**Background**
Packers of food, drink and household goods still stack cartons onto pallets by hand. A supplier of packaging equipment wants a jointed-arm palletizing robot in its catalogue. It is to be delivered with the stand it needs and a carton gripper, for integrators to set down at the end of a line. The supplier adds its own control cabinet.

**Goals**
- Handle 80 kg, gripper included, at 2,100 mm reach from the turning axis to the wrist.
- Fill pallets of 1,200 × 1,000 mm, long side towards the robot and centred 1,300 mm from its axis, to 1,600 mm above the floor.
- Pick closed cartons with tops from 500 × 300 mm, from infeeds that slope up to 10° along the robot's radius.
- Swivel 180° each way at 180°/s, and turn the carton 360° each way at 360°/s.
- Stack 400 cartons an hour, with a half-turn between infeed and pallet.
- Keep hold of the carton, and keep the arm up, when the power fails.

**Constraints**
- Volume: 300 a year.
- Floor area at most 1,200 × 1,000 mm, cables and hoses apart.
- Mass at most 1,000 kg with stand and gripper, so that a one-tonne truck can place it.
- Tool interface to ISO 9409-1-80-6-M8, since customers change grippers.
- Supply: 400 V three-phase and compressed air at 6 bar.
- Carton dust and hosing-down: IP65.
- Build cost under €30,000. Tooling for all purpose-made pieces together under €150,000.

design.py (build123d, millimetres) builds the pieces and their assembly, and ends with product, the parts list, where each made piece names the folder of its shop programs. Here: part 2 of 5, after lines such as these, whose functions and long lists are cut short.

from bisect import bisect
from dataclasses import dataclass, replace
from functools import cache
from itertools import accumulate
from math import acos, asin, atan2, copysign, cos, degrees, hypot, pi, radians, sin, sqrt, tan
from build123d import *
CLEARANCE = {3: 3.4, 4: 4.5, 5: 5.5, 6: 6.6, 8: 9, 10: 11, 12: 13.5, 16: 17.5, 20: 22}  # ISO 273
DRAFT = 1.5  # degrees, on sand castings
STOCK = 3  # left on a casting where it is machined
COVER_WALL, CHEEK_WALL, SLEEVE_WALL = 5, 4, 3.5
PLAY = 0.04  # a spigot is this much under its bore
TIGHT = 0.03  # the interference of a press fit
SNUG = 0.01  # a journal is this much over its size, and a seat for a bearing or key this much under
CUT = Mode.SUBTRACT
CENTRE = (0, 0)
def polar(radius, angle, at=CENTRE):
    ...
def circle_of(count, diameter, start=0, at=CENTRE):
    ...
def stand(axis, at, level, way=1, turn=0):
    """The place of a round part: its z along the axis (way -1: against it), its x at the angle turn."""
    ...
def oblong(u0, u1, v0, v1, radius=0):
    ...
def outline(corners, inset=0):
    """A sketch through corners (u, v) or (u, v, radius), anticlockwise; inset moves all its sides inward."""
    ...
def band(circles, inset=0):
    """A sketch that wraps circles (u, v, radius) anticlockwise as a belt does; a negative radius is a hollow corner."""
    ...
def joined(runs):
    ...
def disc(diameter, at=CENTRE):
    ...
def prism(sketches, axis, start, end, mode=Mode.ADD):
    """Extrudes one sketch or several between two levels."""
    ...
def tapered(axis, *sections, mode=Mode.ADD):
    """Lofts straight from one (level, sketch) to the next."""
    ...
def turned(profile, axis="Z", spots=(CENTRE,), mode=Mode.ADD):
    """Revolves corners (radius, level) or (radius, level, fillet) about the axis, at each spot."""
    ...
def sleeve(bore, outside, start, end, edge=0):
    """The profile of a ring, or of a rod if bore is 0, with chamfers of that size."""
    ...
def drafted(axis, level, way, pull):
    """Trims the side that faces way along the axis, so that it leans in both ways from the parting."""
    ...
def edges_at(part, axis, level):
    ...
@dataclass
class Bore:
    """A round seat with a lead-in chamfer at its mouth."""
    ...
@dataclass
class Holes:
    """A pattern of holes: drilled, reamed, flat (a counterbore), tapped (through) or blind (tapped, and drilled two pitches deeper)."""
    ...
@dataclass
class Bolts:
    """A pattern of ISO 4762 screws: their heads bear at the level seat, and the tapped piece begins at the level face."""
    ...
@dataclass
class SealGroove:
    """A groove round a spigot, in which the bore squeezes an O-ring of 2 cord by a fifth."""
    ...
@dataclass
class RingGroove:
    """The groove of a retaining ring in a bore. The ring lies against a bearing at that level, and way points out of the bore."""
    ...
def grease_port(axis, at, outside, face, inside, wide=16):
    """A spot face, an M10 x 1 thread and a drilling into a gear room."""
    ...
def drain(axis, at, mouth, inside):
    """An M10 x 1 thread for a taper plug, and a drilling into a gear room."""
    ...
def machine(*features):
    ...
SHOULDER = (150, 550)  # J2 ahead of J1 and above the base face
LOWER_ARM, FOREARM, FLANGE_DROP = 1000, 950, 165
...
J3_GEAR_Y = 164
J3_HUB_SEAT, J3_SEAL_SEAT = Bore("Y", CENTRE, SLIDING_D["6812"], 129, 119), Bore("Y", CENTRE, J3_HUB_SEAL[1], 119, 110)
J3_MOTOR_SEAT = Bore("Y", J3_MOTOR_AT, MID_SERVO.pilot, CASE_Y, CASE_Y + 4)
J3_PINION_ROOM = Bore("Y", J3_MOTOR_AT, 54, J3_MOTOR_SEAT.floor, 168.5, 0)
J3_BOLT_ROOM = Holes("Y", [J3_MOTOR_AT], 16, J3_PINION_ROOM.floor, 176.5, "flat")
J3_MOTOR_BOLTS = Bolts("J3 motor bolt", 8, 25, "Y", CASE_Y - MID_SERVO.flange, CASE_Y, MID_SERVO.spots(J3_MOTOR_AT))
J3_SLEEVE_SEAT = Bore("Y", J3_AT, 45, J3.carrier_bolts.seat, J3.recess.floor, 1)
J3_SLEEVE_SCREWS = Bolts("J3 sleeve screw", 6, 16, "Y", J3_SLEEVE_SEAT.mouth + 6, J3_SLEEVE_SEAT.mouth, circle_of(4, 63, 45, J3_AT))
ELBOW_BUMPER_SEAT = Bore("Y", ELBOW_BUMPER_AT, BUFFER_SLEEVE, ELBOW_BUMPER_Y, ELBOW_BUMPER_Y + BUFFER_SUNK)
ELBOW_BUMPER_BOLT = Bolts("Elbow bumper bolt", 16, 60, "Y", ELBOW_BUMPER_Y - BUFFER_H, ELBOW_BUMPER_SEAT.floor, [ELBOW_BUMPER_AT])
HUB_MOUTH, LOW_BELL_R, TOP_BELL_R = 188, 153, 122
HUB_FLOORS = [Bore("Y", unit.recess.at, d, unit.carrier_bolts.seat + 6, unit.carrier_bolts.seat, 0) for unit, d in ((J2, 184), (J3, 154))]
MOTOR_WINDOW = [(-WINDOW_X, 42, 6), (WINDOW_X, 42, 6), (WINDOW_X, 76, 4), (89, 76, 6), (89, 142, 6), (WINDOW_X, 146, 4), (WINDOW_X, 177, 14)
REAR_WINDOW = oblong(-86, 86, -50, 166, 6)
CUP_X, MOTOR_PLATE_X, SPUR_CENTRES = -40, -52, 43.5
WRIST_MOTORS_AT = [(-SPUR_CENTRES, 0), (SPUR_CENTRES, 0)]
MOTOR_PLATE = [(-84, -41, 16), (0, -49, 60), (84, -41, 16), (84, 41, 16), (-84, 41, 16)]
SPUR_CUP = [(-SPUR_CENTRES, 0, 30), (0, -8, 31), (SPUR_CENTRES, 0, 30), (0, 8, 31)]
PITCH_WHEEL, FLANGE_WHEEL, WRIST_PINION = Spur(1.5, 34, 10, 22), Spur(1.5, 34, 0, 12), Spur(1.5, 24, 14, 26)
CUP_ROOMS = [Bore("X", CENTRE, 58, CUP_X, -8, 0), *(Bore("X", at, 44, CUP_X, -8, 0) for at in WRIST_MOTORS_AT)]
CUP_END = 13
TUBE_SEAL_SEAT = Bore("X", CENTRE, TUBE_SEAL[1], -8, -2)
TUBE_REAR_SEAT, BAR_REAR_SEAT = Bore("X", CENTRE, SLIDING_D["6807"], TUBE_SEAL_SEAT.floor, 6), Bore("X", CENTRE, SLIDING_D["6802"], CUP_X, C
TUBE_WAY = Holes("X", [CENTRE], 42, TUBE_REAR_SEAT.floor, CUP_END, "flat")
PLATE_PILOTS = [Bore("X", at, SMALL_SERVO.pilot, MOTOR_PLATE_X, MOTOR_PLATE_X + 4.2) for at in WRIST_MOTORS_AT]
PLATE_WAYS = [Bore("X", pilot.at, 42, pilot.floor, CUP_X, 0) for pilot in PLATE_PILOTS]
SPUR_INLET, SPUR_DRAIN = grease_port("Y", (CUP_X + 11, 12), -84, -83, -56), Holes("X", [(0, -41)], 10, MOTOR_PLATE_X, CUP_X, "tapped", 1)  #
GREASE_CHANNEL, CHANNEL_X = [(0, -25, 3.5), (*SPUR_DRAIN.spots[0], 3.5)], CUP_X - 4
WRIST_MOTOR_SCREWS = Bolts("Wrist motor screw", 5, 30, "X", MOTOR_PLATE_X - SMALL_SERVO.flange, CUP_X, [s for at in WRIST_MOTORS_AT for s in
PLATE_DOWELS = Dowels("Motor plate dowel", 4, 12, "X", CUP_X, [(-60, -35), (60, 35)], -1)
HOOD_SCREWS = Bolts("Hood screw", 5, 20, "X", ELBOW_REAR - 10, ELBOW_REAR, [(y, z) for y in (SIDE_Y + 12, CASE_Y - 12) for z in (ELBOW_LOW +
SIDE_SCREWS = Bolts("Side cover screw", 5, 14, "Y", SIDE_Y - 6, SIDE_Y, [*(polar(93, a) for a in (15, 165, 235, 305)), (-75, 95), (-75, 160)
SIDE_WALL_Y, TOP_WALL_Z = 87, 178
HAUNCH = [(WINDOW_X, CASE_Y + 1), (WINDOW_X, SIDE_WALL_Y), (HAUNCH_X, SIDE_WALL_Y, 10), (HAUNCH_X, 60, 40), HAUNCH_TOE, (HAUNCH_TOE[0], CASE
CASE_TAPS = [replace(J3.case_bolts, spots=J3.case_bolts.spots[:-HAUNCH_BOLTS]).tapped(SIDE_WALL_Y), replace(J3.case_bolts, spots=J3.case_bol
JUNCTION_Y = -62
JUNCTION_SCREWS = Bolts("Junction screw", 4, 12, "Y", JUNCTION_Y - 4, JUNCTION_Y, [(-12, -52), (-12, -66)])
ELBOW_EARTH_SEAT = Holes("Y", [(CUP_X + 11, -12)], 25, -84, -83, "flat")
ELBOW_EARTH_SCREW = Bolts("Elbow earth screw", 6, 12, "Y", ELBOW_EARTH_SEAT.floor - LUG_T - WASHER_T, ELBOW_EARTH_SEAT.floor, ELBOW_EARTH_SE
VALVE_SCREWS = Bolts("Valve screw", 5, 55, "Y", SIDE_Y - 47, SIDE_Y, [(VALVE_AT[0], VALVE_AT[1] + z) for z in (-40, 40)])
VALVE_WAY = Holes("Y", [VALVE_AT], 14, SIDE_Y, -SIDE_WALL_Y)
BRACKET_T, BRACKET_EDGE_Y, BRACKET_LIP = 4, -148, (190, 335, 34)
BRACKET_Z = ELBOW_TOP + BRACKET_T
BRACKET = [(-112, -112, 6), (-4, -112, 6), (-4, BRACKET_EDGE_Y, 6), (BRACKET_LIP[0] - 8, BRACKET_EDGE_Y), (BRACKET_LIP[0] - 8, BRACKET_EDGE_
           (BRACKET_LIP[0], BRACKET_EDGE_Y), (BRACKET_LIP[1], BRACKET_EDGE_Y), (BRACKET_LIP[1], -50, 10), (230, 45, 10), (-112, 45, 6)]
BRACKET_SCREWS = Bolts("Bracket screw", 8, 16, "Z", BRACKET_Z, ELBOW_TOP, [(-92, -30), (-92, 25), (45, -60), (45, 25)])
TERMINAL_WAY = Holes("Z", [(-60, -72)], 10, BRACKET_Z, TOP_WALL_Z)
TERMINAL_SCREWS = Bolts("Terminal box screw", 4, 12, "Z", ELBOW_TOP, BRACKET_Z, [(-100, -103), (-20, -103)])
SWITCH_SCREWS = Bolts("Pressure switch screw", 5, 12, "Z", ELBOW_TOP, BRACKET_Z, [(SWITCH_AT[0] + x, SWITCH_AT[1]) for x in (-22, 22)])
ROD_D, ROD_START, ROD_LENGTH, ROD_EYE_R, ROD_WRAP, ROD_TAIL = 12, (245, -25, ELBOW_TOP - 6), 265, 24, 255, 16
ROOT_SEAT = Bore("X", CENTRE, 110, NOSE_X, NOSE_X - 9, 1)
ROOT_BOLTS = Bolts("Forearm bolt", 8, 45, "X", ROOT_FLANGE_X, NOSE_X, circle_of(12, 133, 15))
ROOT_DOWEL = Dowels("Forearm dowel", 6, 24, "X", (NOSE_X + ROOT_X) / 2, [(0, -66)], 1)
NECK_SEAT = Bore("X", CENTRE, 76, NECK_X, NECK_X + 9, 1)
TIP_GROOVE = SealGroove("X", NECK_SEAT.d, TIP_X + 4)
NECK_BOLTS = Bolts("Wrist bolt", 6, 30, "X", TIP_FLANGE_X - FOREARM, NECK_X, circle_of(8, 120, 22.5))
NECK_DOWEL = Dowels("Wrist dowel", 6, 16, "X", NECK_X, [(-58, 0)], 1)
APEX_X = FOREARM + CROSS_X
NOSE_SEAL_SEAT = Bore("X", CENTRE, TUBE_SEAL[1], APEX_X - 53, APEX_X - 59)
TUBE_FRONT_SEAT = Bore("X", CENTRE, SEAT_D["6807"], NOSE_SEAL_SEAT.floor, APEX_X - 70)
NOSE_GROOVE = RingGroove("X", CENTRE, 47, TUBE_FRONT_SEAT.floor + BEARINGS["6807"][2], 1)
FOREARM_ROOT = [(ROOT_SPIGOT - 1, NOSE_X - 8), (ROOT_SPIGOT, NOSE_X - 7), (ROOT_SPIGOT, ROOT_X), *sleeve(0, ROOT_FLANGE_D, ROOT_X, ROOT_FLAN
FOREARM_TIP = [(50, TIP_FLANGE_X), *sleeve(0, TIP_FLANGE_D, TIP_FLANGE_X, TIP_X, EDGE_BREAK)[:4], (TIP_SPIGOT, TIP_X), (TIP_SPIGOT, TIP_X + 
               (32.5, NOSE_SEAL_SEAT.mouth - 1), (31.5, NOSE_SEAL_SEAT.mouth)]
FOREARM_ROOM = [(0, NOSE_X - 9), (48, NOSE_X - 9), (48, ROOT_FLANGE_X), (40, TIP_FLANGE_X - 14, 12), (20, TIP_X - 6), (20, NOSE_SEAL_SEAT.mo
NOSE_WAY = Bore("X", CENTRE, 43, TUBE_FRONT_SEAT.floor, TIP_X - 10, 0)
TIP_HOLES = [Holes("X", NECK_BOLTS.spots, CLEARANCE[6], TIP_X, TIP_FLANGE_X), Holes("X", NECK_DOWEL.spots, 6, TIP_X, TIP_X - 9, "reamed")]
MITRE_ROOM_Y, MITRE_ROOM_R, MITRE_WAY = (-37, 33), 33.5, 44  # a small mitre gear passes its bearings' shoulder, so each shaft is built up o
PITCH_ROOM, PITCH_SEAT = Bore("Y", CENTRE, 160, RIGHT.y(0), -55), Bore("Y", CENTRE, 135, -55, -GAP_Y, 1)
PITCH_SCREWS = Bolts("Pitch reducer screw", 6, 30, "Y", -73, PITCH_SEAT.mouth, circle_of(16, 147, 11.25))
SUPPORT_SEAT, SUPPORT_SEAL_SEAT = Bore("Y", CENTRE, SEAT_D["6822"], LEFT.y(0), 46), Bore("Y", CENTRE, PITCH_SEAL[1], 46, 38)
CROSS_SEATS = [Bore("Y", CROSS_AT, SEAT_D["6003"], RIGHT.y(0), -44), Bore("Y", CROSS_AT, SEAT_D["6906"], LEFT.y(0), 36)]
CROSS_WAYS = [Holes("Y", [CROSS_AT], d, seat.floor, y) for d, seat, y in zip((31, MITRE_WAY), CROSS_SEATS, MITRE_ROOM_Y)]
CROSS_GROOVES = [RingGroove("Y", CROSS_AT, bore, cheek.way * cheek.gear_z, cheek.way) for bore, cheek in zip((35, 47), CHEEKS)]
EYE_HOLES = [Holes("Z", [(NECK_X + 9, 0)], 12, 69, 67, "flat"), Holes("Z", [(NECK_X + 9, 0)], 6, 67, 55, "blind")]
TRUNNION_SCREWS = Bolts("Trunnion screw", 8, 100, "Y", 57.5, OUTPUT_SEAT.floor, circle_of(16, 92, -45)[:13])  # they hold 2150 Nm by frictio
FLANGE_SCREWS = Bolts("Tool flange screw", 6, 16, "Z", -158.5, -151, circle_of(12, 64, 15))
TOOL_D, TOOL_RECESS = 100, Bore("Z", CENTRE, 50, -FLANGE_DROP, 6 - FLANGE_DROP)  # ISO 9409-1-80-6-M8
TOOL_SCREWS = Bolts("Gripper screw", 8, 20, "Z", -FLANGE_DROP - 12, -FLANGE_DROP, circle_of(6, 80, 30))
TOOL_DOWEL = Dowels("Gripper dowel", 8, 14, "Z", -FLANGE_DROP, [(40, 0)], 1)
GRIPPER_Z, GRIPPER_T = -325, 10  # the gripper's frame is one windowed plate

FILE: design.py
GRIPPER_SCREWS = Bolts("Gripper plate screw", 8, 25, "Z", GRIPPER_Z - GRIPPER_T, GRIPPER_Z, circle_of(6, 42))
STEM_PILOT = 20
TRUNNION_HOLES = [TRUNNION_SCREWS.sunk(LEFT.y(-1)), TRUNNION_SCREWS.clear(floor=BODY_Y)]
FLANGE_DRAIN = Holes("Z", [CENTRE], 10, TOOL_RECESS.floor, FLANGE_SCREWS.face, "tapped", 1)
FLANGE_HOLES = [FLANGE_SCREWS.sunk(-FLANGE_DROP), FLANGE_SCREWS.clear(), Holes("Z", TOOL_SCREWS.spots, 8, -FLANGE_DROP, 9.5 - FLANGE_DROP, "blind"), TOOL_DOWEL.holes(1), FLANGE_DRAIN]
STEM_HOLES = [TOOL_SCREWS.clear(-FLANGE_DROP, TOOL_SCREWS.seat), TOOL_DOWEL.holes(-1), GRIPPER_SCREWS.tapped(), Holes("Z", [CENTRE], 18, 5 - FLANGE_DROP, -3 - FLANGE_DROP, "flat")]
CUP_HOLES = Holes("Z", [(x, y) for x in (-175, -60, 60, 175) for y in (-90, 90)], 16, GRIPPER_Z - GRIPPER_T, GRIPPER_Z, "tapped", 1)
EJECTORS_X = (-118, 118)
EJECTOR_SCREWS = Bolts("Ejector screw", 5, 45, "Z", GRIPPER_Z + 36, GRIPPER_Z, [(mid + x, 0) for mid in EJECTORS_X for x in (-42, 42)])
EJECTOR_INLETS, GAUGE_PORT, SWITCH_H = {"suck": -22, "blow": 0}, Holes("Z", [(22, 0)], 10, 36, 26, "blind", 1), 34  # the blow-off and the gauge port lie on the cups' side of the check valve
DISTRIBUTOR_Y, DISTRIBUTOR_H, PORT_PITCH, PORT_H = 72, 20, 16, 12
CHANNELS_Y = {"suck": DISTRIBUTOR_Y - 9, "blow": DISTRIBUTOR_Y + 9}
DISTRIBUTOR_SCREWS = Bolts("Distributor screw", 5, 30, "Z", GRIPPER_Z + DISTRIBUTOR_H, GRIPPER_Z, [(x, DISTRIBUTOR_Y) for x in (-30, 30)])
# A hose clamp stands on each side of the flange's joint: on the snout's boss, and on the stem above the distributor
STEM_FLAT = Holes("Y", [(0, -226)], 14, 30, 29, "flat")
BODY_CLAMP_THREAD, STEM_CLAMP_THREAD = (Holes("Y", spots, 6, face, face - 12, "blind") for spots, face in (([HOSE_BOSS_AT], HOSE_BOSS_Y), (STEM_FLAT.spots, STEM_FLAT.floor)))
HOSE_CLAMP_H, HOSE_CLAMP_D = DISTRIBUTOR_Y - STEM_FLAT.floor, 24
HOSES = {"suck": (8, (-4.5, 0)), "blow": (8, (4.5, 0)), "switch 1": (4, (0, -5)), "switch 2": (4, (0, 5))}  # diameter and place in the clamps
PLATE_THREADS = [CUP_HOLES, *(screws.tapped(GRIPPER_Z - GRIPPER_T) for screws in (EJECTOR_SCREWS, DISTRIBUTOR_SCREWS))]

# Grease goes in at a reducer's input side, and leaves by a sump hole behind its carrier and a drilling to the outside
J1_INLET, J2_INLET, J3_INLET = grease_port("Y", (-52, 270), -182, -175, -126), grease_port("Z", (SHOULDER[0], -9), 719, 712, 672), grease_port("X", (134, -6), 129, 123, 90)
J1_DRAIN, J1_SUMP = drain("Y", (-24, 160), 172, 60), Holes("Z", [(-24, 64)], 6, J1.recess.floor, 160)
J2_DRAIN, J2_SUMP = drain("X", (123, 0), -135, -36), Holes("Y", [(-40, 0)], 6, J2.recess.floor, 123)
DRAIN_FLAT, DRAIN_FLAT_Y = oblong(J2_DRAIN[0].mouth - 20, J2_DRAIN[0].mouth, -15, 15, 7), (137, 114)  # milled into the hub's cone, so that the drill starts square
J3_DRAIN, J3_SUMP = drain("X", (255, 0), LOWER_ARM + 131, LOWER_ARM + 36), Holes("Y", [(LOWER_ARM + 40, 0)], 6, J3.recess.floor, 255)
# The wrist is one grease room: its open bearings join the mitre gears, both cheeks and both reducers, and its last outlet is in the tool flange
WRIST_INLET, WRIST_DRAIN = grease_port("Y", (NECK_X + 14, 0), 69, 66, 30), drain("Z", (NECK_X + 14, 0), -69, -30)
BODY_INLET = grease_port("X", (0, -76), 63, 40, 20, wide=18)  # sunk in the flare, with room for a socket and the grease gun
PLUG_SUNK = 6  # below a cast face, so that all of its thread grips

# The harness as it lies in its glands and clamps: diameter and place
HARNESS = {"elbow": (12, (0, 8.5)), "pitch": (9, (-9.5, 2.5)), "flange": (9, (9.5, 2.5)), "signal": (8, (-7.5, -7)), "air": (8, (7.5, -7)), "valve": (6, (0, -10)), "earth": (5, (0, -1.5))}
GLAND_X, GLAND_Z = TURRET_GLAND.spots[0]
J1_BUNDLE = {"J1": (14, (-7.5, -13)), "J2": (14, (7.5, -13)), "turret earth": (5, (17, -5)), **{name: (d, (u, v + 7)) for name, (d, (u, v)) in HARNESS.items()}}

# Shafts: each has its z along its axis; those with a mitre gear start at the cone's apex
J1_MOTOR, J2_MOTOR = TURRET * stand("Z", J1_MOTOR_AT, J1_MOTOR_Z, -1), TURRET * stand("Y", SHOULDER, J2_MOTOR_Y, 1, J2_MOTOR_TURN)
J1_HUB = TURRET * Rot(0, 0, J1_MOTOR_ANGLE + 180 / J1_GEAR.teeth)
J1_ROTOR = TURRET * stand("Z", J1_MOTOR_AT, J1_MOTOR_Z, -1, J1_MOTOR_ANGLE - 180)
J3_MOTOR, J3_ROTOR = (ELBOW * stand("Y", J3_MOTOR_AT, CASE_Y, 1, turn) for turn in (0, -90))
J3_HUB = ELBOW * stand("Y", CENTRE, J3_GEAR_Y, -1, 90 + 180 / J3_GEAR.teeth)
PITCH_MOTOR, FLANGE_MOTOR = (ELBOW * stand("X", at, MOTOR_PLATE_X, 1, 90) for at in WRIST_MOTORS_AT)
PITCH_ROTOR, FLANGE_ROTOR = (motor * Rot(0, 0, 180 / WRIST_PINION.teeth) for motor in (PITCH_MOTOR, FLANGE_MOTOR))
MITRE_MODULE, LARGE_MITRE, SMALL_MITRE = 2, 30, 20
CHEEK_GEAR, IDLE_GEAR = Spur(1.5, 24, 8, 18), Spur(1.5, 44, 1.5, 12.5)
CROSS_TURNS = (180 / LARGE_MITRE, 180 / SMALL_MITRE)
TUBE_SHAFT, BAR_SHAFT = ELBOW * stand("X", CENTRE, APEX_X, -1, 180), ELBOW * stand("X", CENTRE, APEX_X, -1)
PITCH_CROSS, FLANGE_CROSS, PITCH_INPUT, IDLER = (FORK * stand("Y", at, 0, cheek.way, turn) for at in (CROSS_AT, CENTRE) for cheek, turn in zip(CHEEKS, CROSS_TURNS))
IDLE_PINS = [FORK * stand("Y", IDLE_AT, cheek.y(2), cheek.way, (180 - turn * CHEEK_GEAR.teeth) / IDLE_GEAR.teeth) for cheek, turn in zip(CHEEKS, CROSS_TURNS)]
SPINDLE = WRIST * stand("Z", CENTRE, 0, -1, DIP)
PITCH_WHEEL_Z, FLANGE_WHEEL_Z, BAR_REAR_Z = APEX_X + 2, APEX_X + 25.5, APEX_X + 40.5
MESH_SHIM, TUBE_SHIM = (15.1, 18, 0.5), (35.1, 38, 0.5)  # picked to set each mitre gear's distance from the apex
HUB_WASHER, IDLE_SPACER = (5.3, 20, 2), (15.1, 18, 1)


def hub_screw(hub_end, way):
    """The screw in a shaft's end that draws a keyed hub against its shoulder; the shaft ends 0.5 inside the hub."""
    return Bolts("Hub screw", 5, 12, "Z", hub_end + way * HUB_WASHER[2], hub_end - way * 0.5, [CENTRE])


SMALL_FRONT, LARGE_FRONT = 18, 26  # the mitre gears' front faces
SMALL_MITRE_SCREW, LARGE_MITRE_SCREW = hub_screw(SMALL_FRONT, -1), hub_screw(LARGE_FRONT, -1)
RIGHT_GEAR_SCREW, LEFT_GEAR_SCREW = (hub_screw(cheek.gear_z + CHEEK_GEAR.end, 1) for cheek in CHEEKS)
# steps (diameter, up to), from the level in front; then keys (key, middle); then the screws in its ends
TUBE_STEPS, TUBE_KEYS, TUBE_BORE = [32.5, (D35, 70), (38, PITCH_WHEEL_Z - 7.5), (D35, PITCH_WHEEL_Z + PITCH_WHEEL.end)], [(TUBE_KEY, 51), (TUBE_KEY, PITCH_WHEEL_Z + 14)], 26
BAR_FRONT_SEAT, TUBE_GROOVE = Bore("Z", CENTRE, SEAT_D["6902"], TUBE_STEPS[0], 43), RingGroove("Z", CENTRE, 28, 36, -1)
# The inner shaft spans 851 and would whirl at 3700 rpm; it turns at 2490 at most
DRIVE_SHAFT = ([SMALL_MITRE_SCREW.face, (D15, 43), (18, 46), (22, FLANGE_WHEEL_Z), (D15, BAR_REAR_Z + BEARINGS["6802"][2])], [(KEY_15, 27), (KEY_15, FLANGE_WHEEL_Z + 7.3)], [SMALL_MITRE_SCREW])
PITCH_CROSS_SHAFT = ([LARGE_MITRE_SCREW.face, (D15, 44), (D17, 54), (22, 66), (D17, RIGHT.gear_z), (D15, RIGHT_GEAR_SCREW.face)], [(KEY_15, 35), (KEY_15, RIGHT.gear_z + 9)],
                     [LARGE_MITRE_SCREW, RIGHT_GEAR_SCREW])
FLANGE_CROSS_SHAFT = ([SMALL_MITRE_SCREW.face, (D15, 36), (D30, 45), (35, 54), (D30, LEFT.gear_z), (D15, LEFT_GEAR_SCREW.face)], [(KEY_15, 27), (KEY_15, LEFT.gear_z + 9)],
                      [SMALL_MITRE_SCREW, LEFT_GEAR_SCREW])
SPINDLE_SHAFT = ([SMALL_MITRE_SCREW.face, (D15, 36), (D30, 45), (35, 80), (D30, 89), (D15, 122)], [(KEY_15, 27), (KEY_15, 113)], [SMALL_MITRE_SCREW])
IDLE_PIN, IDLE_PIN_HOLE = [0, (17.5, 1.5), (D15, 12.8), (RIGHT.pin_seat.d - 2 * SNUG, 20.5)], Holes("Z", [CENTRE], 5, 20.5, 11, "blind")


# ---------------------------------------------------------------- Flowing bodies
def section(x, y0, y1, z0, z1, fullness):
    """A rounded section across x, widest at z = 0 (the parting) and drafted from there. Fullness 2 is an ellipse, 6 nearly square."""
    y, half, edges = (y0 + y1) / 2, (y1 - y0) / 2, []
    for high in (z1, z0):
        lean = tan(radians(DRAFT + 0.5)) * abs(high)
        turns = [k * pi / 400 for k in range(401)]
        rise = [sin(t) ** (2 / fullness) if 0 < k < 400 else 0 for k, t in enumerate(turns)]
        fine = [Vector(x, y + (half - lean * r) * copysign(abs(cos(t)) ** (2 / fullness), cos(t)), high * r) for t, r in zip(turns, rise)]
        run = [0, *accumulate((b - a).length for a, b in zip(fine, fine[1:]))]
        marks = [(bisect(run, s := run[-1] * k / 12) - 1, s) for k in range(1, 12)]
        points = [fine[0], *(fine[i] + (fine[i + 1] - fine[i]) * ((s - run[i]) / (run[i + 1] - run[i])) for i, s in marks), fine[-1]]
        ways = [Vector(0, -lean, way * high).normalized() * (run[-1] / 12) for way in (1, -1)]
        edges.append(Edge.make_spline(points, ways, parameters=list(range(13)), scale=False))
    return Wire(edges)


def flowing(rows, wall=0, count=24):
    """A smooth solid along x through the rows, or with wall the room inside it."""
    rates = [[(v - u) / (b[0] - a[0]) for u, v in zip(a, b)] for a, b in zip(rows, rows[1:])]
    slopes = [rates[0], *([2 * p * q / (p + q) if p * q > 0 else 0 for p, q in zip(a, b)] for a, b in zip(rates, rates[1:])), rates[-1]]
    rows = [(r[0], *(r[i] + wall * hypot(1, s[i]) * (1 if i % 2 else -1) for i in range(1, 5)), r[5]) for r, s in zip(rows, slopes)]
    sections = []
    for i in range(count):
        x = rows[0][0] + (rows[-1][0] - rows[0][0]) * i / (count - 1)
        k = min(bisect([r[0] for r in rows], x), len(rows) - 1) - 1
        h = rows[k + 1][0] - rows[k][0]
        t = (x - rows[k][0]) / h
        sections.append(section(*((1 + 2 * t) * (1 - t) ** 2 * a + t * (1 - t) ** 2 * h * p + t * t * (3 - 2 * t) * b + t * t * (t - 1) * h * q
                                  for a, b, p, q in zip(rows[k], rows[k + 1], slopes[k], slopes[k + 1]))))
    return Solid.make_loft(sections)


def mound(axis, foot, crown, radius):
    """A drafted body from one (level, sketch) to another, rounded at the second."""
    with BuildPart() as body:
        tapered(axis, foot, crown)
        fillet(edges_at(body, axis, crown[0]), radius)
    return body.part


# ---------------------------------------------------------------- The outer bodies of the castings
@cache
def base_skin():
    with BuildPart() as base:
        add(mound("Z", (0, outline(BASE_FOOT)), (FOOT_T, outline(BASE_FOOT, 1)), 3))
        add(mound("Z", (0, band(BASE_DRUM)), (BASE_H, band(BASE_DRUM, 4)), 6))
        for angle in (22, 66, 114, -22, -66, -114):  # ribs beside the bolts
            add(Rot(0, 0, angle) * mound("Z", (FOOT_T - 1, outline(oblong(150, 208, -10, 10, 8))), (76, outline(oblong(152, 178, -7, 7, 6))), 3))
        prism(outline(oblong(-400, BASE_REAR, -200, 200)), "Z", -1, 200, CUT)
    return base.part


@cache
def turret_skin():
    with BuildPart() as tub:
        tapered("Z", (300, outline(TUB, 22)), (345, outline(TUB)), (TUB_Z, outline(TUB)))
        drafted("Z", 303, -1, "Y")
    with BuildPart() as bulge:  # round the J1 pinion
        prism(band([(J1_MOTOR_AT[0], 0, 60), (*J1_MOTOR_AT, 56)]), "Z", 240, 320)
        fillet(edges_at(bulge, "Z", 240), 20)
        drafted("Z", 243, -1, "Y")
    with BuildPart() as pillar:  # the cable tower, clear of the lower arm's hub
        foot = [(-22, 262, 10), (130, 262, 10), (130, 366, 10), (70, 386, 60), (10, 430, 12), (-22, 430, 12)]
        tapered("Y", (0, outline(foot)), (PILLAR_Y, outline(foot, PILLAR_Y / 30)))
    with BuildPart() as turret:
        turned([(0, SKIRT_Z), (SKIRT_R, SKIRT_Z), (SKIRT_R, 296, 14), (0, 314)])
        tapered("Y", (COVER_Y, band(UPRIGHT, 3)), (0, band(UPRIGHT)), (J2_FACE - 3, band(UPRIGHT, 0.4)))
        turned([(0, -100), (146, -100), (158, -40, 150), (169, 0), (168.5, J2_FACE), (0, J2_FACE)], "Y", [SHOULDER])
        tapered("Y", (-HORN_Y, outline(HORN, 1)), (0, outline(HORN)), (HORN_Y, outline(HORN, 1)))
        add(mound("Y", (0, band(BARREL_RIB)), (BARREL_RIB_Y, band(BARREL_RIB, 2)), 5))
        lug = oblong(-178, -78, 233, 312, 14)
        add(mound("Y", (0, outline(lug)), (-176, outline(lug, 4)), 5))
        prism(outline(oblong(-100, 0, 290, 320)), "Y", -140, 0)  # under the tub
        for part in (tub, bulge, pillar):
            add(part.part)
    return turret.part


@cache
def motor_box_skin():
    with BuildPart() as box:
        tapered("Z", (TUB_Z, outline(MOTOR_BOX)), (BOX_TOP, outline(MOTOR_BOX, 3.5)))
        add(mound("Z", (TUB_Z, outline(BOX_CORNER)), (BOX_CORNER_Z, outline(BOX_CORNER, 2)), 6))
    return box.part


@cache
def lid_skin(wall=0):
    low = [(-46, -136, 24), (-46, 42, 24), (-240, 42, 24), (-278, 2, 24), (-278, -88, 24), (-232, -136, 24)]
    high = [(-186, -133, 24), (-186, 39, 24), (-238, 39, 24), (-275, 0, 24), (-275, -87, 24), (-231, -133, 24)]
    with BuildPart() as lid:
        if not wall:
            add(mound("Z", (BOX_TOP, outline(MOTOR_BOX, 2)), (BOX_TOP + 9, outline(MOTOR_BOX, 2.3)), 2))
        add(mound("Z", (BOX_TOP + 1 - wall, outline(low, wall)), (614 - wall, outline(low, wall + 3)), 10 - wall))
        add(mound("Z", (BOX_TOP + 20, outline(high, wall + 1)), (641 - wall, outline(high, wall + 5)), 10 - wall))
    return lid.part


@cache
def shoulder_cover_skin(wall=0):
    chute = oblong(62, 172, 352, 500, 28)
    with BuildPart() as cover:
        if not wall:
            add(mound("Y", (COVER_Y, band(KEYHOLE)), (COVER_Y - 8, band(KEYHOLE, 0.3)), 2))
        foot = COVER_Y - 1 + wall
        turned([(0, foot), (122 - wall, foot), (113 - wall, -194 + wall, 17 - wall), (58 - wall, -197 + wall, 6 + wall), (53 - wall, -244 + wall, 14 - wall), (0, -244 + wall)], "Y", [SHOULDER])
        add(mound("Y", (foot, outline(chute, wall)), (-186 + wall, outline(chute, wall + 5)), 12 - wall))
    return cover.part


@cache
def stop_arc():
    """The fin on the lower arm whose ends meet the shoulder's bumper."""
    with BuildPart() as arc:
        prism(joined([[Vector(0, 0)], [Vector(*polar(STOP_ARC_R, a)) for a in (STOP_ARC_ENDS[0], 0, STOP_ARC_ENDS[1])]]), "Y", STOP_ARC_Y[0] - 1, STOP_ARC_Y[1] + 1)
        drafted("Y", STOP_ARC_Y[0], -1, "Z")
        drafted("Y", STOP_ARC_Y[1], 1, "Z")
    return arc.part


@cache
def hub_cover_skin(wall=0):
    with BuildPart() as cover:
        if not wall:
            turned([(0, 0), (111, 0), (110.8, 6, 2), (0, 6)])
        turned([(0, 1 - wall), (97 - wall, 1 - wall), (78 - wall, HUB_COVER_H - 1.6 * wall, 24 - wall), (0, HUB_COVER_H - 1.6 * wall)])
    return cover.part


@cache
def elbow_hub_cover_skin(wall=0):
    """A hub cover on a drum, which houses the harness's coil."""
    with BuildPart() as cover:
        turned([(0, -wall), (112 - wall, -wall), (111 - wall, HUB_DRUM_H), (0, HUB_DRUM_H)])
        if wall:
            for rib in HUB_DRUM_RIBS:
                tapered("Z", (-wall, band(rib)), (HUB_DRUM_H, band(rib, -1.3)), mode=CUT)
            fillet(cover.edges().filter_by(lambda edge: 0 < edge.center().Z < HUB_DRUM_H - 1 and hypot(edge.center().X, edge.center().Y) > 111 - wall), 4)
            fillet(cover.edges().group_by(Axis.Z)[-1], 2.5)
        add(Pos(0, 0, HUB_DRUM_H) * hub_cover_skin(0.6 * wall))  # a crown no thicker than the drum that feeds it
    return cover.part


@cache
def lower_arm_skin():
    with BuildPart() as arm:
        add(flowing(ARM_ROWS))
        add(stop_arc())
        tapered("X", *((x, outline([(y, 0), (y + 30, 0), (y + 26, top, 6), (y + 4, top, 6)])) for x, y, top in ARM_RIB))
        turned(LOW_HUB, "Y")
        turned(TOP_HUB, "Y", [(LOWER_ARM, 0)])
        prism(outline(HATCH), "Y", HATCH_Y, 110)
        prism(band(BUMPER_PAD), "Y", ELBOW_BUMPER_Y, 215)
    return arm.part


@cache
def elbow_skin():
    with BuildPart() as box:
        prism(outline([*ELBOW_BOX[:2], (CASE_Y, ELBOW_TOP, 3), (SIDE_Y, ELBOW_TOP, 3)]), "X", ELBOW_REAR, ELBOW_FRONT + 1)
        prism(outline([(-140, -80), (ELBOW_FRONT - 2, -80), (ELBOW_FRONT, 0), (ELBOW_FRONT - 4, 160, 30), (62, 200), (-140, 200)]), "Y", -110, 110, Mode.INTERSECT)
    with BuildPart() as elbow:
        turned([(0, SIDE_Y), (105, SIDE_Y), (125, -42, 10), (131, -35, 4), (131, -24, 4), (BARREL_R, -19, 6), (BARREL_R, CASE_Y), (0, CASE_Y)], "Y")
        add(box.part)
        turned([(0, 60), (92, 60), (NOSE_R + 5, 125, 120), (NOSE_R + 5, NOSE_STEP_X - 1, 2), (NOSE_R, NOSE_STEP_X), (NOSE_R, NOSE_X), (0, NOSE_X)], "X")
    return elbow.part


@cache
def gear_case_skin():
    with BuildPart() as case:
        turned([(0, CASE_Y), (BARREL_R, CASE_Y), (BARREL_R - 1.6, J3_FACE), (0, J3_FACE)], "Y")
        add(mound("Y", (CASE_Y, outline(SHIELD)), (CASE_Y + 22, outline(SHIELD, 0.6)), 3))
        turned([(0, CASE_Y + 10), (42, CASE_Y + 10), (39, 176, 12), (0, 176)], "Y", [J3_MOTOR_AT])
        for angle in STOP_LUG_ANGLES:
            add(Rot(0, -angle, 0) * mound("Y", (CASE_Y, outline(STOP_LUG)), (STOP_LUG_Y, outline(STOP_LUG, 1.5)), 3))
    return case.part


@cache
def hood_skin(wall=0):
    with BuildPart() as hood:
        add(mound("X", (ELBOW_REAR + wall, outline(ELBOW_BOX, wall)), (HOOD_X + wall, outline(ELBOW_BOX, wall + 2.5)), 14 - wall))
        floor = HOOD_SCREWS.seat - 1 + 4 * wall
        turned([(0, HOOD_X - 1), (15 + wall, HOOD_X - 1), (13 + wall, floor), (0, floor)], "X", HOOD_SCREWS.spots, CUT)  # scallops for the screws
    return hood.part


@cache
def side_cover_skin(wall=0):
    with BuildPart() as cover:
        if not wall:
            add(mound("Y", (SIDE_Y, band(SIDE_EGG)), (SIDE_Y - 7, band(SIDE_EGG, 0.3)), 2))
            add(mound("Y", (SIDE_Y, outline(SHIELD, 3.2)), (SIDE_Y - 7, outline(SHIELD, 3.5)), 2))
        add(mound("Y", (SIDE_Y - 1 + wall, band(SIDE_EGG, 11 + 0.7 * wall)), (SIDE_COVER_Y + wall, band(SIDE_CROWN, 0.7 * wall)), 12 - wall))
    return cover.part


@cache
def forearm_skin():
    with BuildPart() as forearm:
        turned([(0, FOREARM_ROOT[0][1]), *FOREARM_ROOT, *FOREARM_TIP, (0, FOREARM_TIP[-1][1])], "X")
    return forearm.part


@cache
def fork_skin():
    sides = []
    for cheek in CHEEKS:
        with BuildPart() as side:
            prism(band(cheek.rim), "Y", cheek.way * 30, cheek.y(0))
            drafted("Y", cheek.way * GAP_Y, -cheek.way, "Z")
        sides.append(side.part)
    with BuildPart() as fork:
        turned([(0, NECK_X), (68, NECK_X), (68, NECK_X + 24, 4), (44, NECK_X + 30, 6), (CROSS_R - 1, CROSS_X), (0, CROSS_X)], "X")
        turned([(0, -52), (CROSS_R, -52, 16), (CROSS_R, 48, 16), (0, 48)], "Y", [CROSS_AT])
        add(sides)
    return fork.part


@cache
def wrist_body_skin():
    with BuildPart() as stem:
        turned([(0, -5), (35, -5), *STEM_FLARE])
        for way in (1, -1):
            drafted("Y", way * (BODY_Y - 1), way, "X")
    with BuildPart() as body:
        turned([(0, SNOUT_TOP + 1), (SNOUT_R, SNOUT_TOP + 1, 8), (SNOUT_R, SNOUT_Z), (0, SNOUT_Z)])
        drafted("Z", SNOUT_TOP, 1, "X")
        prism(disc(2 * BODY_R), "Y", -BODY_Y, BODY_Y)
        prism(disc(HOSE_BOSS_D, HOSE_BOSS_AT), "Y", BODY_R, HOSE_BOSS_Y)
        add(stem.part)
    return body.part


@cache
def cheek_cover_skin(cheek, wall=0):
    """A round boss over the pitch axis and a finger over the gears; inside stands the boss of the idle gear's pin."""
    boss, finger = (cheek.y(high - wall) for high in cheek.heights)
    train, foot = [(0, 0, 25), (*IDLE_AT, 41), (*CROSS_AT, cheek.finger - 8.5), (*IDLE_AT, 41)], cheek.y(1 - wall)
    with BuildPart() as cover:
        if not wall:
            tapered("Y", (cheek.y(0), band(cheek.rim, -0.8)), (cheek.y(6), band(cheek.rim, -0.6)))
        add(mound("Y", (foot, disc(128 - 2 * wall)), (boss, disc(125 - 2 * wall)), 7 - wall))
        add(mound("Y", (foot, band(train, wall)), (finger, band(train, wall + 0.8)), 6 - wall))
        if wall:
            tapered("Y", (cheek.pin_seat.mouth, disc(24, IDLE_AT)), (cheek.y(max(cheek.heights)), disc(26, IDLE_AT)), mode=CUT)
    return cover.part

# ---------------------------------------------------------------- Pedestal
def make_floor_plate():
    with BuildPart() as plate:
        prism(outline(oblong(-85, 225, -145, 145, 6)), "Z", 0, PLATE_T)
        machine(FOOT_BOLTS.tapped(0), ANCHOR_HOLES)
    return plate.part


def make_foot():
    with BuildPart() as foot:
        prism(outline(oblong(-74, 145, -130, 130, 6)), "Z", PLATE_T, FOOT_TOP)
        machine(FOOT_BOLTS.clear())
    return foot.part


def square_tube(axis, start, end):
    outside = oblong(-TUBE / 2, TUBE / 2, -TUBE / 2, TUBE / 2, TUBE_R)
    prism(outline(outside), axis, start, end)
    prism(outline(outside, TUBE_WALL), axis, start, end, CUT)


def make_post():
    with BuildPart() as post:
        square_tube("Z", *POST_ENDS)
        machine(POST_VENT)
    return post.part


def make_rail():
    with BuildPart() as rail:
        square_tube("Y", -RAIL_LENGTH / 2, RAIL_LENGTH / 2)
        machine(RAIL_VENT)
    return rail.part


def make_front_rail():
    with BuildPart() as rail:
        add(make_rail())
        machine(REGULATOR_HOLES)
    return rail.part


def make_gusset():
    with BuildPart() as gusset:
        prism(outline(GUSSET), "Y", -GUSSET_T / 2, GUSSET_T / 2)
    return gusset.part


def make_top_plate():
    with BuildPart() as plate:
        prism(outline(oblong(-TOP_W / 2, TOP_W / 2, -TOP_W / 2, TOP_W / 2, 12)), "Z", -TOP_T, 0)  # its corners leave room for clamps
        machine(BASE_BOLTS.tapped(-TOP_T), BASE_DOWELS.holes(-1))
    return plate.part


# ---------------------------------------------------------------- Base
@cache
def base_room():
    with BuildPart() as room:
        add(mound("Z", (-1, band(BASE_DRUM, 16)), (BASE_CEILING, band(BASE_DRUM, 19)), 8))
        prism(outline(oblong(-400, BASE_REAR + 20, -200, 200)), "Z", -2, 200, CUT)
        prism(outline(BASE_WINDOW), "X", BASE_REAR - 1, BASE_REAR + 30)
        turned([(0, J1.carrier_bolts.seat), (110, J1.carrier_bolts.seat), (128, BASE_H - 20), (0, BASE_H - 20)], mode=CUT)  # boss for the carrier's bolts
        prism(disc(24, J1_DRAIN[0].spots[0]), "Y", 90, 170, CUT)  # rib round the drain
        prism(disc(J1_SLEEVE_SEAT.d - 2 * STOCK), "Z", 100, BASE_H + 1)
    return room.part


def make_base():
    with BuildPart() as base:
        add(base_skin())
        add(base_room(), mode=CUT)
        machine(J1.recess, J1_SLEEVE_SEAT, J1.carrier_bolts.clear(), J1.dowel.holes(-1), J1_SLEEVE_SCREWS.tapped())
        machine(BASE_BOLTS.clear(), BASE_SPOT_FACES, BASE_DOWELS.holes(1), STOP_SCREWS.tapped(BASE_CEILING), PANEL_SCREWS.tapped(), EARTH_SCREW.tapped())
        machine(STOP_DOWELS.holes(-1), J1_CLAMP_FEET, J1_CLAMP_SCREWS.tapped(), J1_SUMP, *J1_DRAIN)
    return base.part


def make_connector_panel():
    with BuildPart() as panel:
        prism(outline(oblong(-114, 114, PANEL_Z - 68, PANEL_Z + 68, 6)), "X", PANEL_X, BASE_REAR)
        prism([outline(oblong(y - 17.5, y + 17.5, PANEL_Z - 43, PANEL_Z + 43, 3)) for y in SOCKETS_Y], "X", PANEL_X, BASE_REAR, CUT)
        machine(PANEL_SCREWS.clear(), EARTH_SCREW.clear(), *PANEL_HOLES)
    return panel.part


def stop_slot(width, half_angle):
    """A slot bent about the J1 axis, with round ends."""
    ends = [(polar(-STOP_X, 180 + side * half_angle), 90 + side * (90 + half_angle)) for side in (1, -1)]
    caps = [[Vector(*polar(width / 2, start + a, at)) for a in (0, 90, 180)] for at, start in ends]
    return joined([caps[0], [caps[0][2], Vector(STOP_X + width / 2, 0), caps[1][0]], caps[1], [caps[1][2], Vector(STOP_X - width / 2, 0), caps[0][0]]])


SHOE, SHOE_TRACK, PIN_TRACK = (SHOE_W - 0.1, SHOE_ARC), (SHOE_W, SHOE_ARC + STOP_TRAVEL), (STOP_PIN_D + 1, STOP_TRAVEL)


def make_stop_rail():
    with BuildPart() as rail:
        prism(outline(STOP_RAIL), "Z", BASE_H, BASE_H + STOP_RAIL_H)
        prism(stop_slot(*SHOE_TRACK), "Z", BASE_H, BASE_H + SHOE_H + 0.2, CUT)
        prism(stop_slot(*PIN_TRACK), "Z", BASE_H, BASE_H + STOP_RAIL_H, CUT)
        machine(STOP_SCREWS.clear(), STOP_DOWELS.holes(1))
    return rail.part


def make_stop_shoe():
    with BuildPart() as shoe:
        prism(stop_slot(*SHOE), "Z", BASE_H, BASE_H + SHOE_H)
        machine(SHOE_HOLE)
    return shoe.part


def stepped(steps, bore=0, edge=0.5):
    """The profile of a shaft: its start, then (diameter, up to) for each step, with chamfered ends."""
    levels = [steps[0], *(level for _, level in steps[1:])]
    side = [(d / 2, z) for (d, end), start in zip(steps[1:], levels) for z in (start, end)]
    (r0, z0), (r1, z1) = side[0], side[-1]
    return [(bore / 2, z0), (r0 - edge, z0), (r0, z0 + edge), *side[1:-1], (r1, z1 - edge), (r1 - edge, z1), (bore / 2, z1)]


STOP_PIN = stepped([1, (SHOE_HOLE.d + TIGHT, SHOE_H), (STOP_PIN_D, 86)], edge=1)


def make_stop_pin():
    with BuildPart() as pin:
        turned(STOP_PIN)
    return pin.part


def cable_sleeve(seat, length):
    """The profile, the holes and the seal's groove of a flanged tube that guards the harness in a hollow reducer."""
    r, bore, rim = (seat.d - PLAY) / 2, seat.d / 2 - SLEEVE_WALL, seat.d / 2 + 17
    profile = [(bore + 1, -6), (rim, -6), (rim, 0), (r, 0), (r, length - 2), (r - 1, length), (bore + 1, length), (bore, length - 1), (bore, -5)]
    return profile, Holes("Z", circle_of(4, seat.d + 18, 45), CLEARANCE[6], -6, 0), SealGroove("Z", seat.d, 8)


J1_SLEEVE, J3_SLEEVE = cable_sleeve(J1_SLEEVE_SEAT, 172), cable_sleeve(J3_SLEEVE_SEAT, 156)


def make_cable_sleeve(profile, holes, groove):
    with BuildPart() as tube:
        turned(profile)
        machine(holes, groove)
    return tube.part


# ---------------------------------------------------------------- Turret
@cache
def turret_room():
    with BuildPart() as tub:
        tapered("Z", (319, outline(TUB, 27)), (345, outline(TUB, 13)), (TUB_Z + 1, outline(TUB, 13)))
        prism(outline(oblong(-36, 0, -200, 100)), "Z", 300, 400, CUT)
        prism(Pos(*J1_MOTOR_AT) * outline(J1_MOTOR_PAD), "Z", 300, J1_MOTOR_Z, CUT)  # the motor's seat
        prism([disc(26, at) for at in BOX_SCREWS.spots], "Z", 300, 400, CUT)
    with BuildPart() as well:  # where the harness spreads out above J1
        prism(outline([(-72, -72, 8), (44, -72, 8), (44, TURRET_GLAND.floor, 8), (-12, TURRET_GLAND.floor, 3), (-30, 26, 4), (-72, 26, 8)]), "Z", WELL_Z, TUB_Z - 10)
        prism(outline(oblong(-8, 104, -76, -22, 8)), "Z", WELL_Z, 412)
        prism(outline([(30, -50, 8), (190, -50, 8), (190, -8, 8), (72, -8, 8), (72, 22, 8), (30, 22, 8)]), "Z", WELL_Z, TUB_Z - 10)  # cores out the tower's foot
    with BuildPart() as room:
        prism(band(KEYHOLE, 17), "Y", COVER_Y - 1, COVER_Y + 20)
        add(mound("Y", (COVER_Y + 17, band(KEYHOLE, 4)), (J2_MOTOR_Y + 3, band(KEYHOLE, 4)), 8))
        prism(outline([(80, COVER_Y + 19, 8), (200, COVER_Y + 19, 8), (200, -36, 8), (158, -36, 8), (135, -90, 60)]), "Z", 284, 340)
        prism(disc(236, SHOULDER), "Y", J2_MOTOR_Y, 0, CUT)  # the motor's seat
        prism(disc(J2_MOTOR_SEAT.d - 2 * STOCK, SHOULDER), "Y", -60, 0)
        prism(disc(J2.seat.d - 2 * STOCK, SHOULDER), "Y", J2_WALL_Y, J2_FACE + 1)
        add([tub.part, well.part])
        turned([(0, SKIRT_Z - 1), *((J1.seat.d / 2 - STOCK, z) for z in (SKIRT_Z - 1, CEILING_Z)), *J1_BOSS,
                *((J1_SEAL_SEAT.d / 2 - STOCK, z) for z in (J1_HUB_SEAT.mouth, WELL_Z + 2)), (0, WELL_Z + 2)])
        turned([(0, 248), (11, 248), (13, 257), (42, 257), (42, J1_MOTOR_Z + 5), (0, J1_MOTOR_Z + 5)], spots=[J1_MOTOR_AT])  # the pinion's pocket
    return room.part


def make_turret():
    with BuildPart() as turret:
        add(turret_skin())
        add(turret_room(), mode=CUT)
        machine(J1.seat)
        turned([*J1_BOSS, (0, J1_HUB_SEAT.mouth), (0, CEILING_Z)])
        machine(J1_HUB_SEAT, J1_SEAL_SEAT, J1.case_bolts.tapped(), J1_MOTOR_SEAT, J1_MOTOR_BOLTS.tapped(), BOX_SCREWS.tapped())
        machine(J2.seat, J2.case_bolts.tapped(), J2_MOTOR_SEAT, J2_MOTOR_BOLTS.tapped(), COVER_SCREWS.tapped())
        machine(TURRET_GLAND, TURRET_EARTH_SCREW.tapped(), BUMPER_SEAT, BUMPER_BOLT.tapped(), HORN_THREAD, *J1_INLET, *J2_INLET)
    return turret.part


@cache
def motor_box_room():
    with BuildPart() as room:
        tapered("Z", (TUB_Z - 1, outline(MOTOR_BOX, 7)), (BOX_TOP + 1, outline(MOTOR_BOX, 10.5)))
        add(mound("Z", (TUB_Z - 1, outline(BOX_CORNER, 7)), (BOX_CORNER_Z - 7, outline(BOX_CORNER, 9)), 3))
        prism([disc(28, at) for at in BOX_SCREWS.spots], "Z", TUB_Z - 2, BOX_SCREWS.seat + 1, CUT)
        prism([disc(14, at) for at in LID_SCREWS.spots], "Z", BOX_TOP - 20, BOX_TOP + 2, CUT)
        prism(outline(oblong(BOARD_AT[0] - 38, BOARD_AT[0] + 38, -200, 100)), "Z", SHELF_Z, BOX_TOP + 2, CUT)  # the board's shelf
    return room.part


def make_motor_box():
    with BuildPart() as box:
        add(motor_box_skin())
        add(motor_box_room(), mode=CUT)
        machine(BOX_SPOT_FACES, BOX_SCREWS.clear(), LID_SCREWS.tapped(), BOARD_SCREWS.tapped(SHELF_Z))
    return box.part


def shell(outside, inside, *holes):
    with BuildPart() as cover:
        add(outside)
        add(inside, mode=CUT)
        machine(*holes)
    return cover.part


def make_lid():
    return shell(lid_skin(), lid_skin(COVER_WALL), *LID_SCREWS.faced())


def make_shoulder_cover():
    return shell(shoulder_cover_skin(), shoulder_cover_skin(COVER_WALL), *COVER_SCREWS.faced())


def make_battery_board():
    with BuildPart() as board:
        prism(outline(oblong(-BOARD_SIZE[0] / 2, BOARD_SIZE[0] / 2, -BOARD_SIZE[1] / 2, BOARD_SIZE[1] / 2)), "Z", 0, BOARD_T)
        machine(Holes("Z", BOARD_HOLES, 3.2, 0, BOARD_T), Holes("Z", CELL_HOLES, 2.6, 0, BOARD_T))
    return board.part


# ---------------------------------------------------------------- Lower arm
@cache
def lower_arm_rooms():
    """The hollow from hub to hub, and the two bells that cover the reducers."""
    low_web, top_web = J2.carrier_bolts.seat, J3.carrier_bolts.seat
    with BuildPart() as hollow:
        add(flowing(ARM_ROWS, ARM_WALL))
        turned([(0, 0), (STOP_ARC_R - 4, 0), (STOP_ARC_R - 4, 95, 5), (150, 95, 8), (130, low_web - 3, 8), (94, low_web - 3), (91, low_web), (0, low_web)], "Y", mode=CUT)
        turned([(0, 150), (128, 150), (128, 232, 10), (108, top_web - 3, 8), (94, top_web - 3), (91, top_web), (0, top_web)], "Y", [J3_AT], CUT)
        prism(disc(HUB_MOUTH), "Y", low_web + 6, LOW_HUB_Y + 1)
        prism(disc(HUB_MOUTH, J3_AT), "Y", top_web + 6, TOP_HUB_Y + 1)
        prism(outline(HATCH_WINDOW), "Y", HATCH_Y - 1, 120)
        prism([disc(22, at) for at in J3_CLAMP_FEET.spots], "Y", J3_CLAMP_FEET.mouth, 200, CUT)
        prism(disc(38, ELBOW_BUMPER_AT), "Y", ELBOW_BUMPER_Y, 234, CUT)
    with BuildPart() as low:
        turned([(0, BELL_Y - 1), (LOW_BELL_R, BELL_Y - 1), (LOW_BELL_R, 60, 5), (132, 68, 8), (131, J2.recess.mouth, 4), (0, J2.recess.mouth)], "Y")
    with BuildPart() as top:
        turned([(0, TOP_BELL_Y - 1), (TOP_BELL_R, TOP_BELL_Y - 1), (TOP_BELL_R, 220, 3), (105, 226, 6), (104, J3.recess.mouth, 3), (0, J3.recess.mouth)], "Y", [J3_AT])
    return hollow.part, low.part, top.part


def make_lower_arm():
    with BuildPart() as arm:
        add(lower_arm_skin())
        add(lower_arm_rooms(), mode=CUT)
        machine(*HUB_FLOORS, J2.recess, J2_RELIEF, J2.carrier_bolts.clear(), J2.dowel.holes(1), LOW_HUB_SCREWS.tapped(), STOP_HOLES, ARM_EARTH_SCREW.tapped())
        machine(J3.recess, J3.carrier_bolts.clear(), J3.dowel.holes(1), J3_SLEEVE_SEAT, J3_SLEEVE_SCREWS.tapped(), TOP_HUB_SCREWS.tapped(), HATCH_SCREWS.tapped())
        prism(outline(DRAIN_FLAT), "Y", *DRAIN_FLAT_Y, CUT)
        machine(J2_SUMP, *J2_DRAIN, J3_SUMP, *J3_DRAIN, J3_CLAMP_FEET, J3_CLAMP_SCREWS.tapped(), ELBOW_BUMPER_SEAT, ELBOW_BUMPER_BOLT.tapped())
    return arm.part


def make_elbow_hub_cover():
    return shell(elbow_hub_cover_skin(), elbow_hub_cover_skin(COVER_WALL), *HUB_DRUM_HOLES)


def make_shoulder_hub_cover():
    return shell(hub_cover_skin(), hub_cover_skin(COVER_WALL), *HUB_COVER_HOLES, HUB_GLAND)


def make_hatch():
    with BuildPart() as hatch:
        prism(outline(HATCH, 1), "Y", HATCH_Y - HATCH_T, HATCH_Y)
        machine(HATCH_SCREWS.clear())
    return hatch.part


# ---------------------------------------------------------------- Elbow and forearm
@cache
def gear_case_room():
    with BuildPart() as room:
        turned([(0, CASE_Y - 1), (33, CASE_Y - 1), (34, J3_HUB_SEAT.mouth), (48, J3_HUB_SEAT.mouth), (58, J3_WALL_Y + 3), (93, J3_WALL_Y + 3, 6), (96, J3_FACE + 1), (0, J3_FACE + 1)], "Y")
    return room.part


def make_gear_case():
    with BuildPart() as case:
        add(gear_case_skin())
        add(gear_case_room(), mode=CUT)
        machine(J3.seat, J3_HUB_SEAT, J3_SEAL_SEAT, J3.case_bolts.clear(J3_FACE), J3_SHORT_BOLTS.tapped(), CASE_DOWELS.holes(1))
        machine(J3_MOTOR_SEAT, J3_PINION_ROOM, J3_BOLT_ROOM, J3_MOTOR_BOLTS.tapped(), *J3_INLET)
    return case.part


@cache
def elbow_room():
    with BuildPart() as cup:  # holds the wrist's spur gears, on a web and a rib
        prism(outline(MOTOR_PLATE), "X", CUP_X, CUP_X + 22)
        add(mound("X", (CUP_X + 20, band(SPUR_CUP)), (4, band(SPUR_CUP, 1)), 4))
        add(mound("X", (0, disc(64)), (CUP_END, disc(61)), 4))
        prism(outline(oblong(JUNCTION_Y + 4, 60, -130, -30)), "X", -32, -20)
        prism(outline([(-20, -130), (-20, -46), (-110, -60), (-110, -130)]), "Y", -6, 6)
        prism(outline(oblong(-26, -4, -74, -43, 4)), "Y", JUNCTION_Y, JUNCTION_Y + 20)
        prism([disc(bore.d - 2 * STOCK, bore.at) for bore in CUP_ROOMS], "X", CUP_X, CUP_ROOMS[0].floor - STOCK, CUT)
    with BuildPart() as room:
        prism(outline([(ELBOW_REAR + 16, ELBOW_LOW + 9, 6), (ELBOW_FRONT - 11, ELBOW_LOW + 9, 6), (ELBOW_FRONT - 12, 154, 20), (70, TOP_WALL_Z, 6), (ELBOW_REAR + 16, TOP_WALL_Z, 6)]), "Y", -SIDE_WALL_Y, SIDE_WALL_Y)
        turned([(0, -SIDE_WALL_Y), (99, -SIDE_WALL_Y), (118, -36, 20), (118, SIDE_WALL_Y, 3), (0, SIDE_WALL_Y)], "Y")
        prism([disc(190), outline(MOTOR_WINDOW)], "Y", SIDE_WALL_Y - 1, CASE_Y + 1)
        prism(outline(HAUNCH), "Z", -BARREL_R, ELBOW_TOP, CUT)
        turned([(0, 60), (80, 60), (64, 140, 10), (ROOT_SEAT.d / 2 - STOCK, 152, 4), (ROOT_SEAT.d / 2 - STOCK, NOSE_X + 1), (0, NOSE_X + 1)], "X")
        add(cup.part, mode=CUT)
        prism(outline(REAR_WINDOW), "X", ELBOW_REAR - 1, ELBOW_REAR + 24)
        prism([disc(172), outline(MOTOR_WINDOW)], "Y", SIDE_Y - 1, -SIDE_WALL_Y + 1)  # the elbow's motor comes out this way
    return room.part


def make_elbow_housing():
    with BuildPart() as elbow:
        add(elbow_skin())
        add(elbow_room(), mode=CUT)
        machine(*CASE_TAPS, CASE_DOWELS.holes(-1), ROOT_SEAT, ROOT_BOLTS.tapped(), ROOT_DOWEL.holes(-1, NOSE_X))
        machine(*CUP_ROOMS, TUBE_SEAL_SEAT, TUBE_REAR_SEAT, TUBE_WAY, WRIST_MOTOR_SCREWS.tapped(), PLATE_DOWELS.holes(1), HOOD_SCREWS.tapped(), *SPUR_INLET, ELBOW_EARTH_SEAT, ELBOW_EARTH_SCREW.tapped())
        machine(SIDE_SCREWS.tapped(-SIDE_WALL_Y), VALVE_SCREWS.tapped(-SIDE_WALL_Y), VALVE_WAY, JUNCTION_SCREWS.tapped(), BRACKET_SCREWS.tapped(TOP_WALL_Z), TERMINAL_WAY)
    return elbow.part


def make_hood():
    return shell(hood_skin(), hood_skin(COVER_WALL), *HOOD_SCREWS.faced())


def make_side_cover():
    return shell(side_cover_skin(), side_cover_skin(COVER_WALL), *SIDE_SCREWS.faced())


def make_motor_plate():
    with BuildPart() as plate:
        prism(outline(MOTOR_PLATE), "X", MOTOR_PLATE_X, CUP_X)
        prism(band(GREASE_CHANNEL), "X", CHANNEL_X, CUP_X, CUT)
        machine(*PLATE_PILOTS, *PLATE_WAYS, BAR_REAR_SEAT, SPUR_DRAIN, WRIST_MOTOR_SCREWS.clear(), PLATE_DOWELS.holes(-1))
    return plate.part


def make_valve_bracket():
    start, end, high = BRACKET_LIP
    y, t = BRACKET_EDGE_Y, BRACKET_T
    with BuildPart() as bracket:
        prism(outline(BRACKET), "Z", ELBOW_TOP, BRACKET_Z)
        prism(outline([(y - 2 * t, ELBOW_TOP, 2 * t), (y + 1, ELBOW_TOP), (y + 1, BRACKET_Z), (y - t, BRACKET_Z, t), (y - t, ELBOW_TOP + high), (y - 2 * t, ELBOW_TOP + high)]), "X", start, end)
        machine(BRACKET_SCREWS.clear(), TERMINAL_SCREWS.clear(), SWITCH_SCREWS.clear(), TERMINAL_WAY)
    return bracket.part


def make_hose_rod():
    with BuildPart() as rod:
        with BuildLine():
            shank = Line((0, 0), (ROD_LENGTH, 0))
            eye = JernArc(shank @ 1, shank % 1, ROD_EYE_R, -ROD_WRAP)
            Line(eye @ 1, eye @ 1 + (eye % 1) * ROD_TAIL)
        with BuildSketch(Plane.YZ):
            Circle(ROD_D / 2)
        sweep()
    return rod.part

def make_forearm_shim():
    with BuildPart() as shim:
        turned(sleeve(ROOT_SEAT.d + 1, 2 * NOSE_R + 3, NOSE_X, ROOT_X), "X")
        machine(ROOT_BOLTS.clear(), Holes("X", ROOT_DOWEL.spots, 7, NOSE_X, ROOT_X))
    return shim.part


def make_forearm():
    with BuildPart() as forearm:
        add(forearm_skin())
        turned(FOREARM_ROOM, "X", mode=CUT)
        machine(NOSE_SEAL_SEAT, TUBE_FRONT_SEAT, NOSE_GROOVE, NOSE_WAY, TIP_GROOVE, ROOT_BOLTS.clear(ROOT_X, ROOT_FLANGE_X), ROOT_DOWEL.holes(1, ROOT_X), *TIP_HOLES)
    return forearm.part


# ---------------------------------------------------------------- Wrist and gripper
@cache
def fork_rooms():
    with BuildPart() as mitres:
        (y0, y1), r, neck = MITRE_ROOM_Y, MITRE_ROOM_R, NECK_SEAT.d / 2 - STOCK
        turned([(0, NECK_X - 1), (neck, NECK_X - 1), (neck, CROSS_X - 26), (r - 1, CROSS_X - 22), (r - 1, CROSS_X - 6), (0, CROSS_X - 6)], "X")
        turned([(0, y0), (r, y0, 8), (r, y1, 8), (0, y1)], "Y", [CROSS_AT])
    with BuildPart() as eyes:
        spans = ((PITCH_ROOM, RIGHT.y(1), PITCH_ROOM.floor - STOCK), (PITCH_SEAT, PITCH_ROOM.floor - STOCK, 1 - GAP_Y),
                 (SUPPORT_SEAL_SEAT, 1 - GAP_Y, SUPPORT_SEAT.floor + STOCK), (SUPPORT_SEAT, SUPPORT_SEAT.floor + STOCK, LEFT.y(1)))
        turned([(0, RIGHT.y(1)), *((seat.d / 2 - STOCK, y) for seat, *ends in spans for y in ends), (0, LEFT.y(1))], "Y")
    return mitres.part, eyes.part


def make_wrist_fork():
    with BuildPart() as fork:
        add(fork_skin())
        add(fork_rooms(), mode=CUT)
        machine(NECK_SEAT, NECK_BOLTS.tapped(), NECK_DOWEL.holes(1), PITCH_ROOM, PITCH_SEAT, PITCH_SCREWS.tapped(), SUPPORT_SEAT, SUPPORT_SEAL_SEAT)
        machine(*CROSS_SEATS, *CROSS_WAYS, *CROSS_GROOVES, *EYE_HOLES, *WRIST_INLET, *WRIST_DRAIN)
        for cheek in CHEEKS:
            machine(cheek.screws.tapped(), cheek.dowels.holes(-cheek.way))
    return fork.part
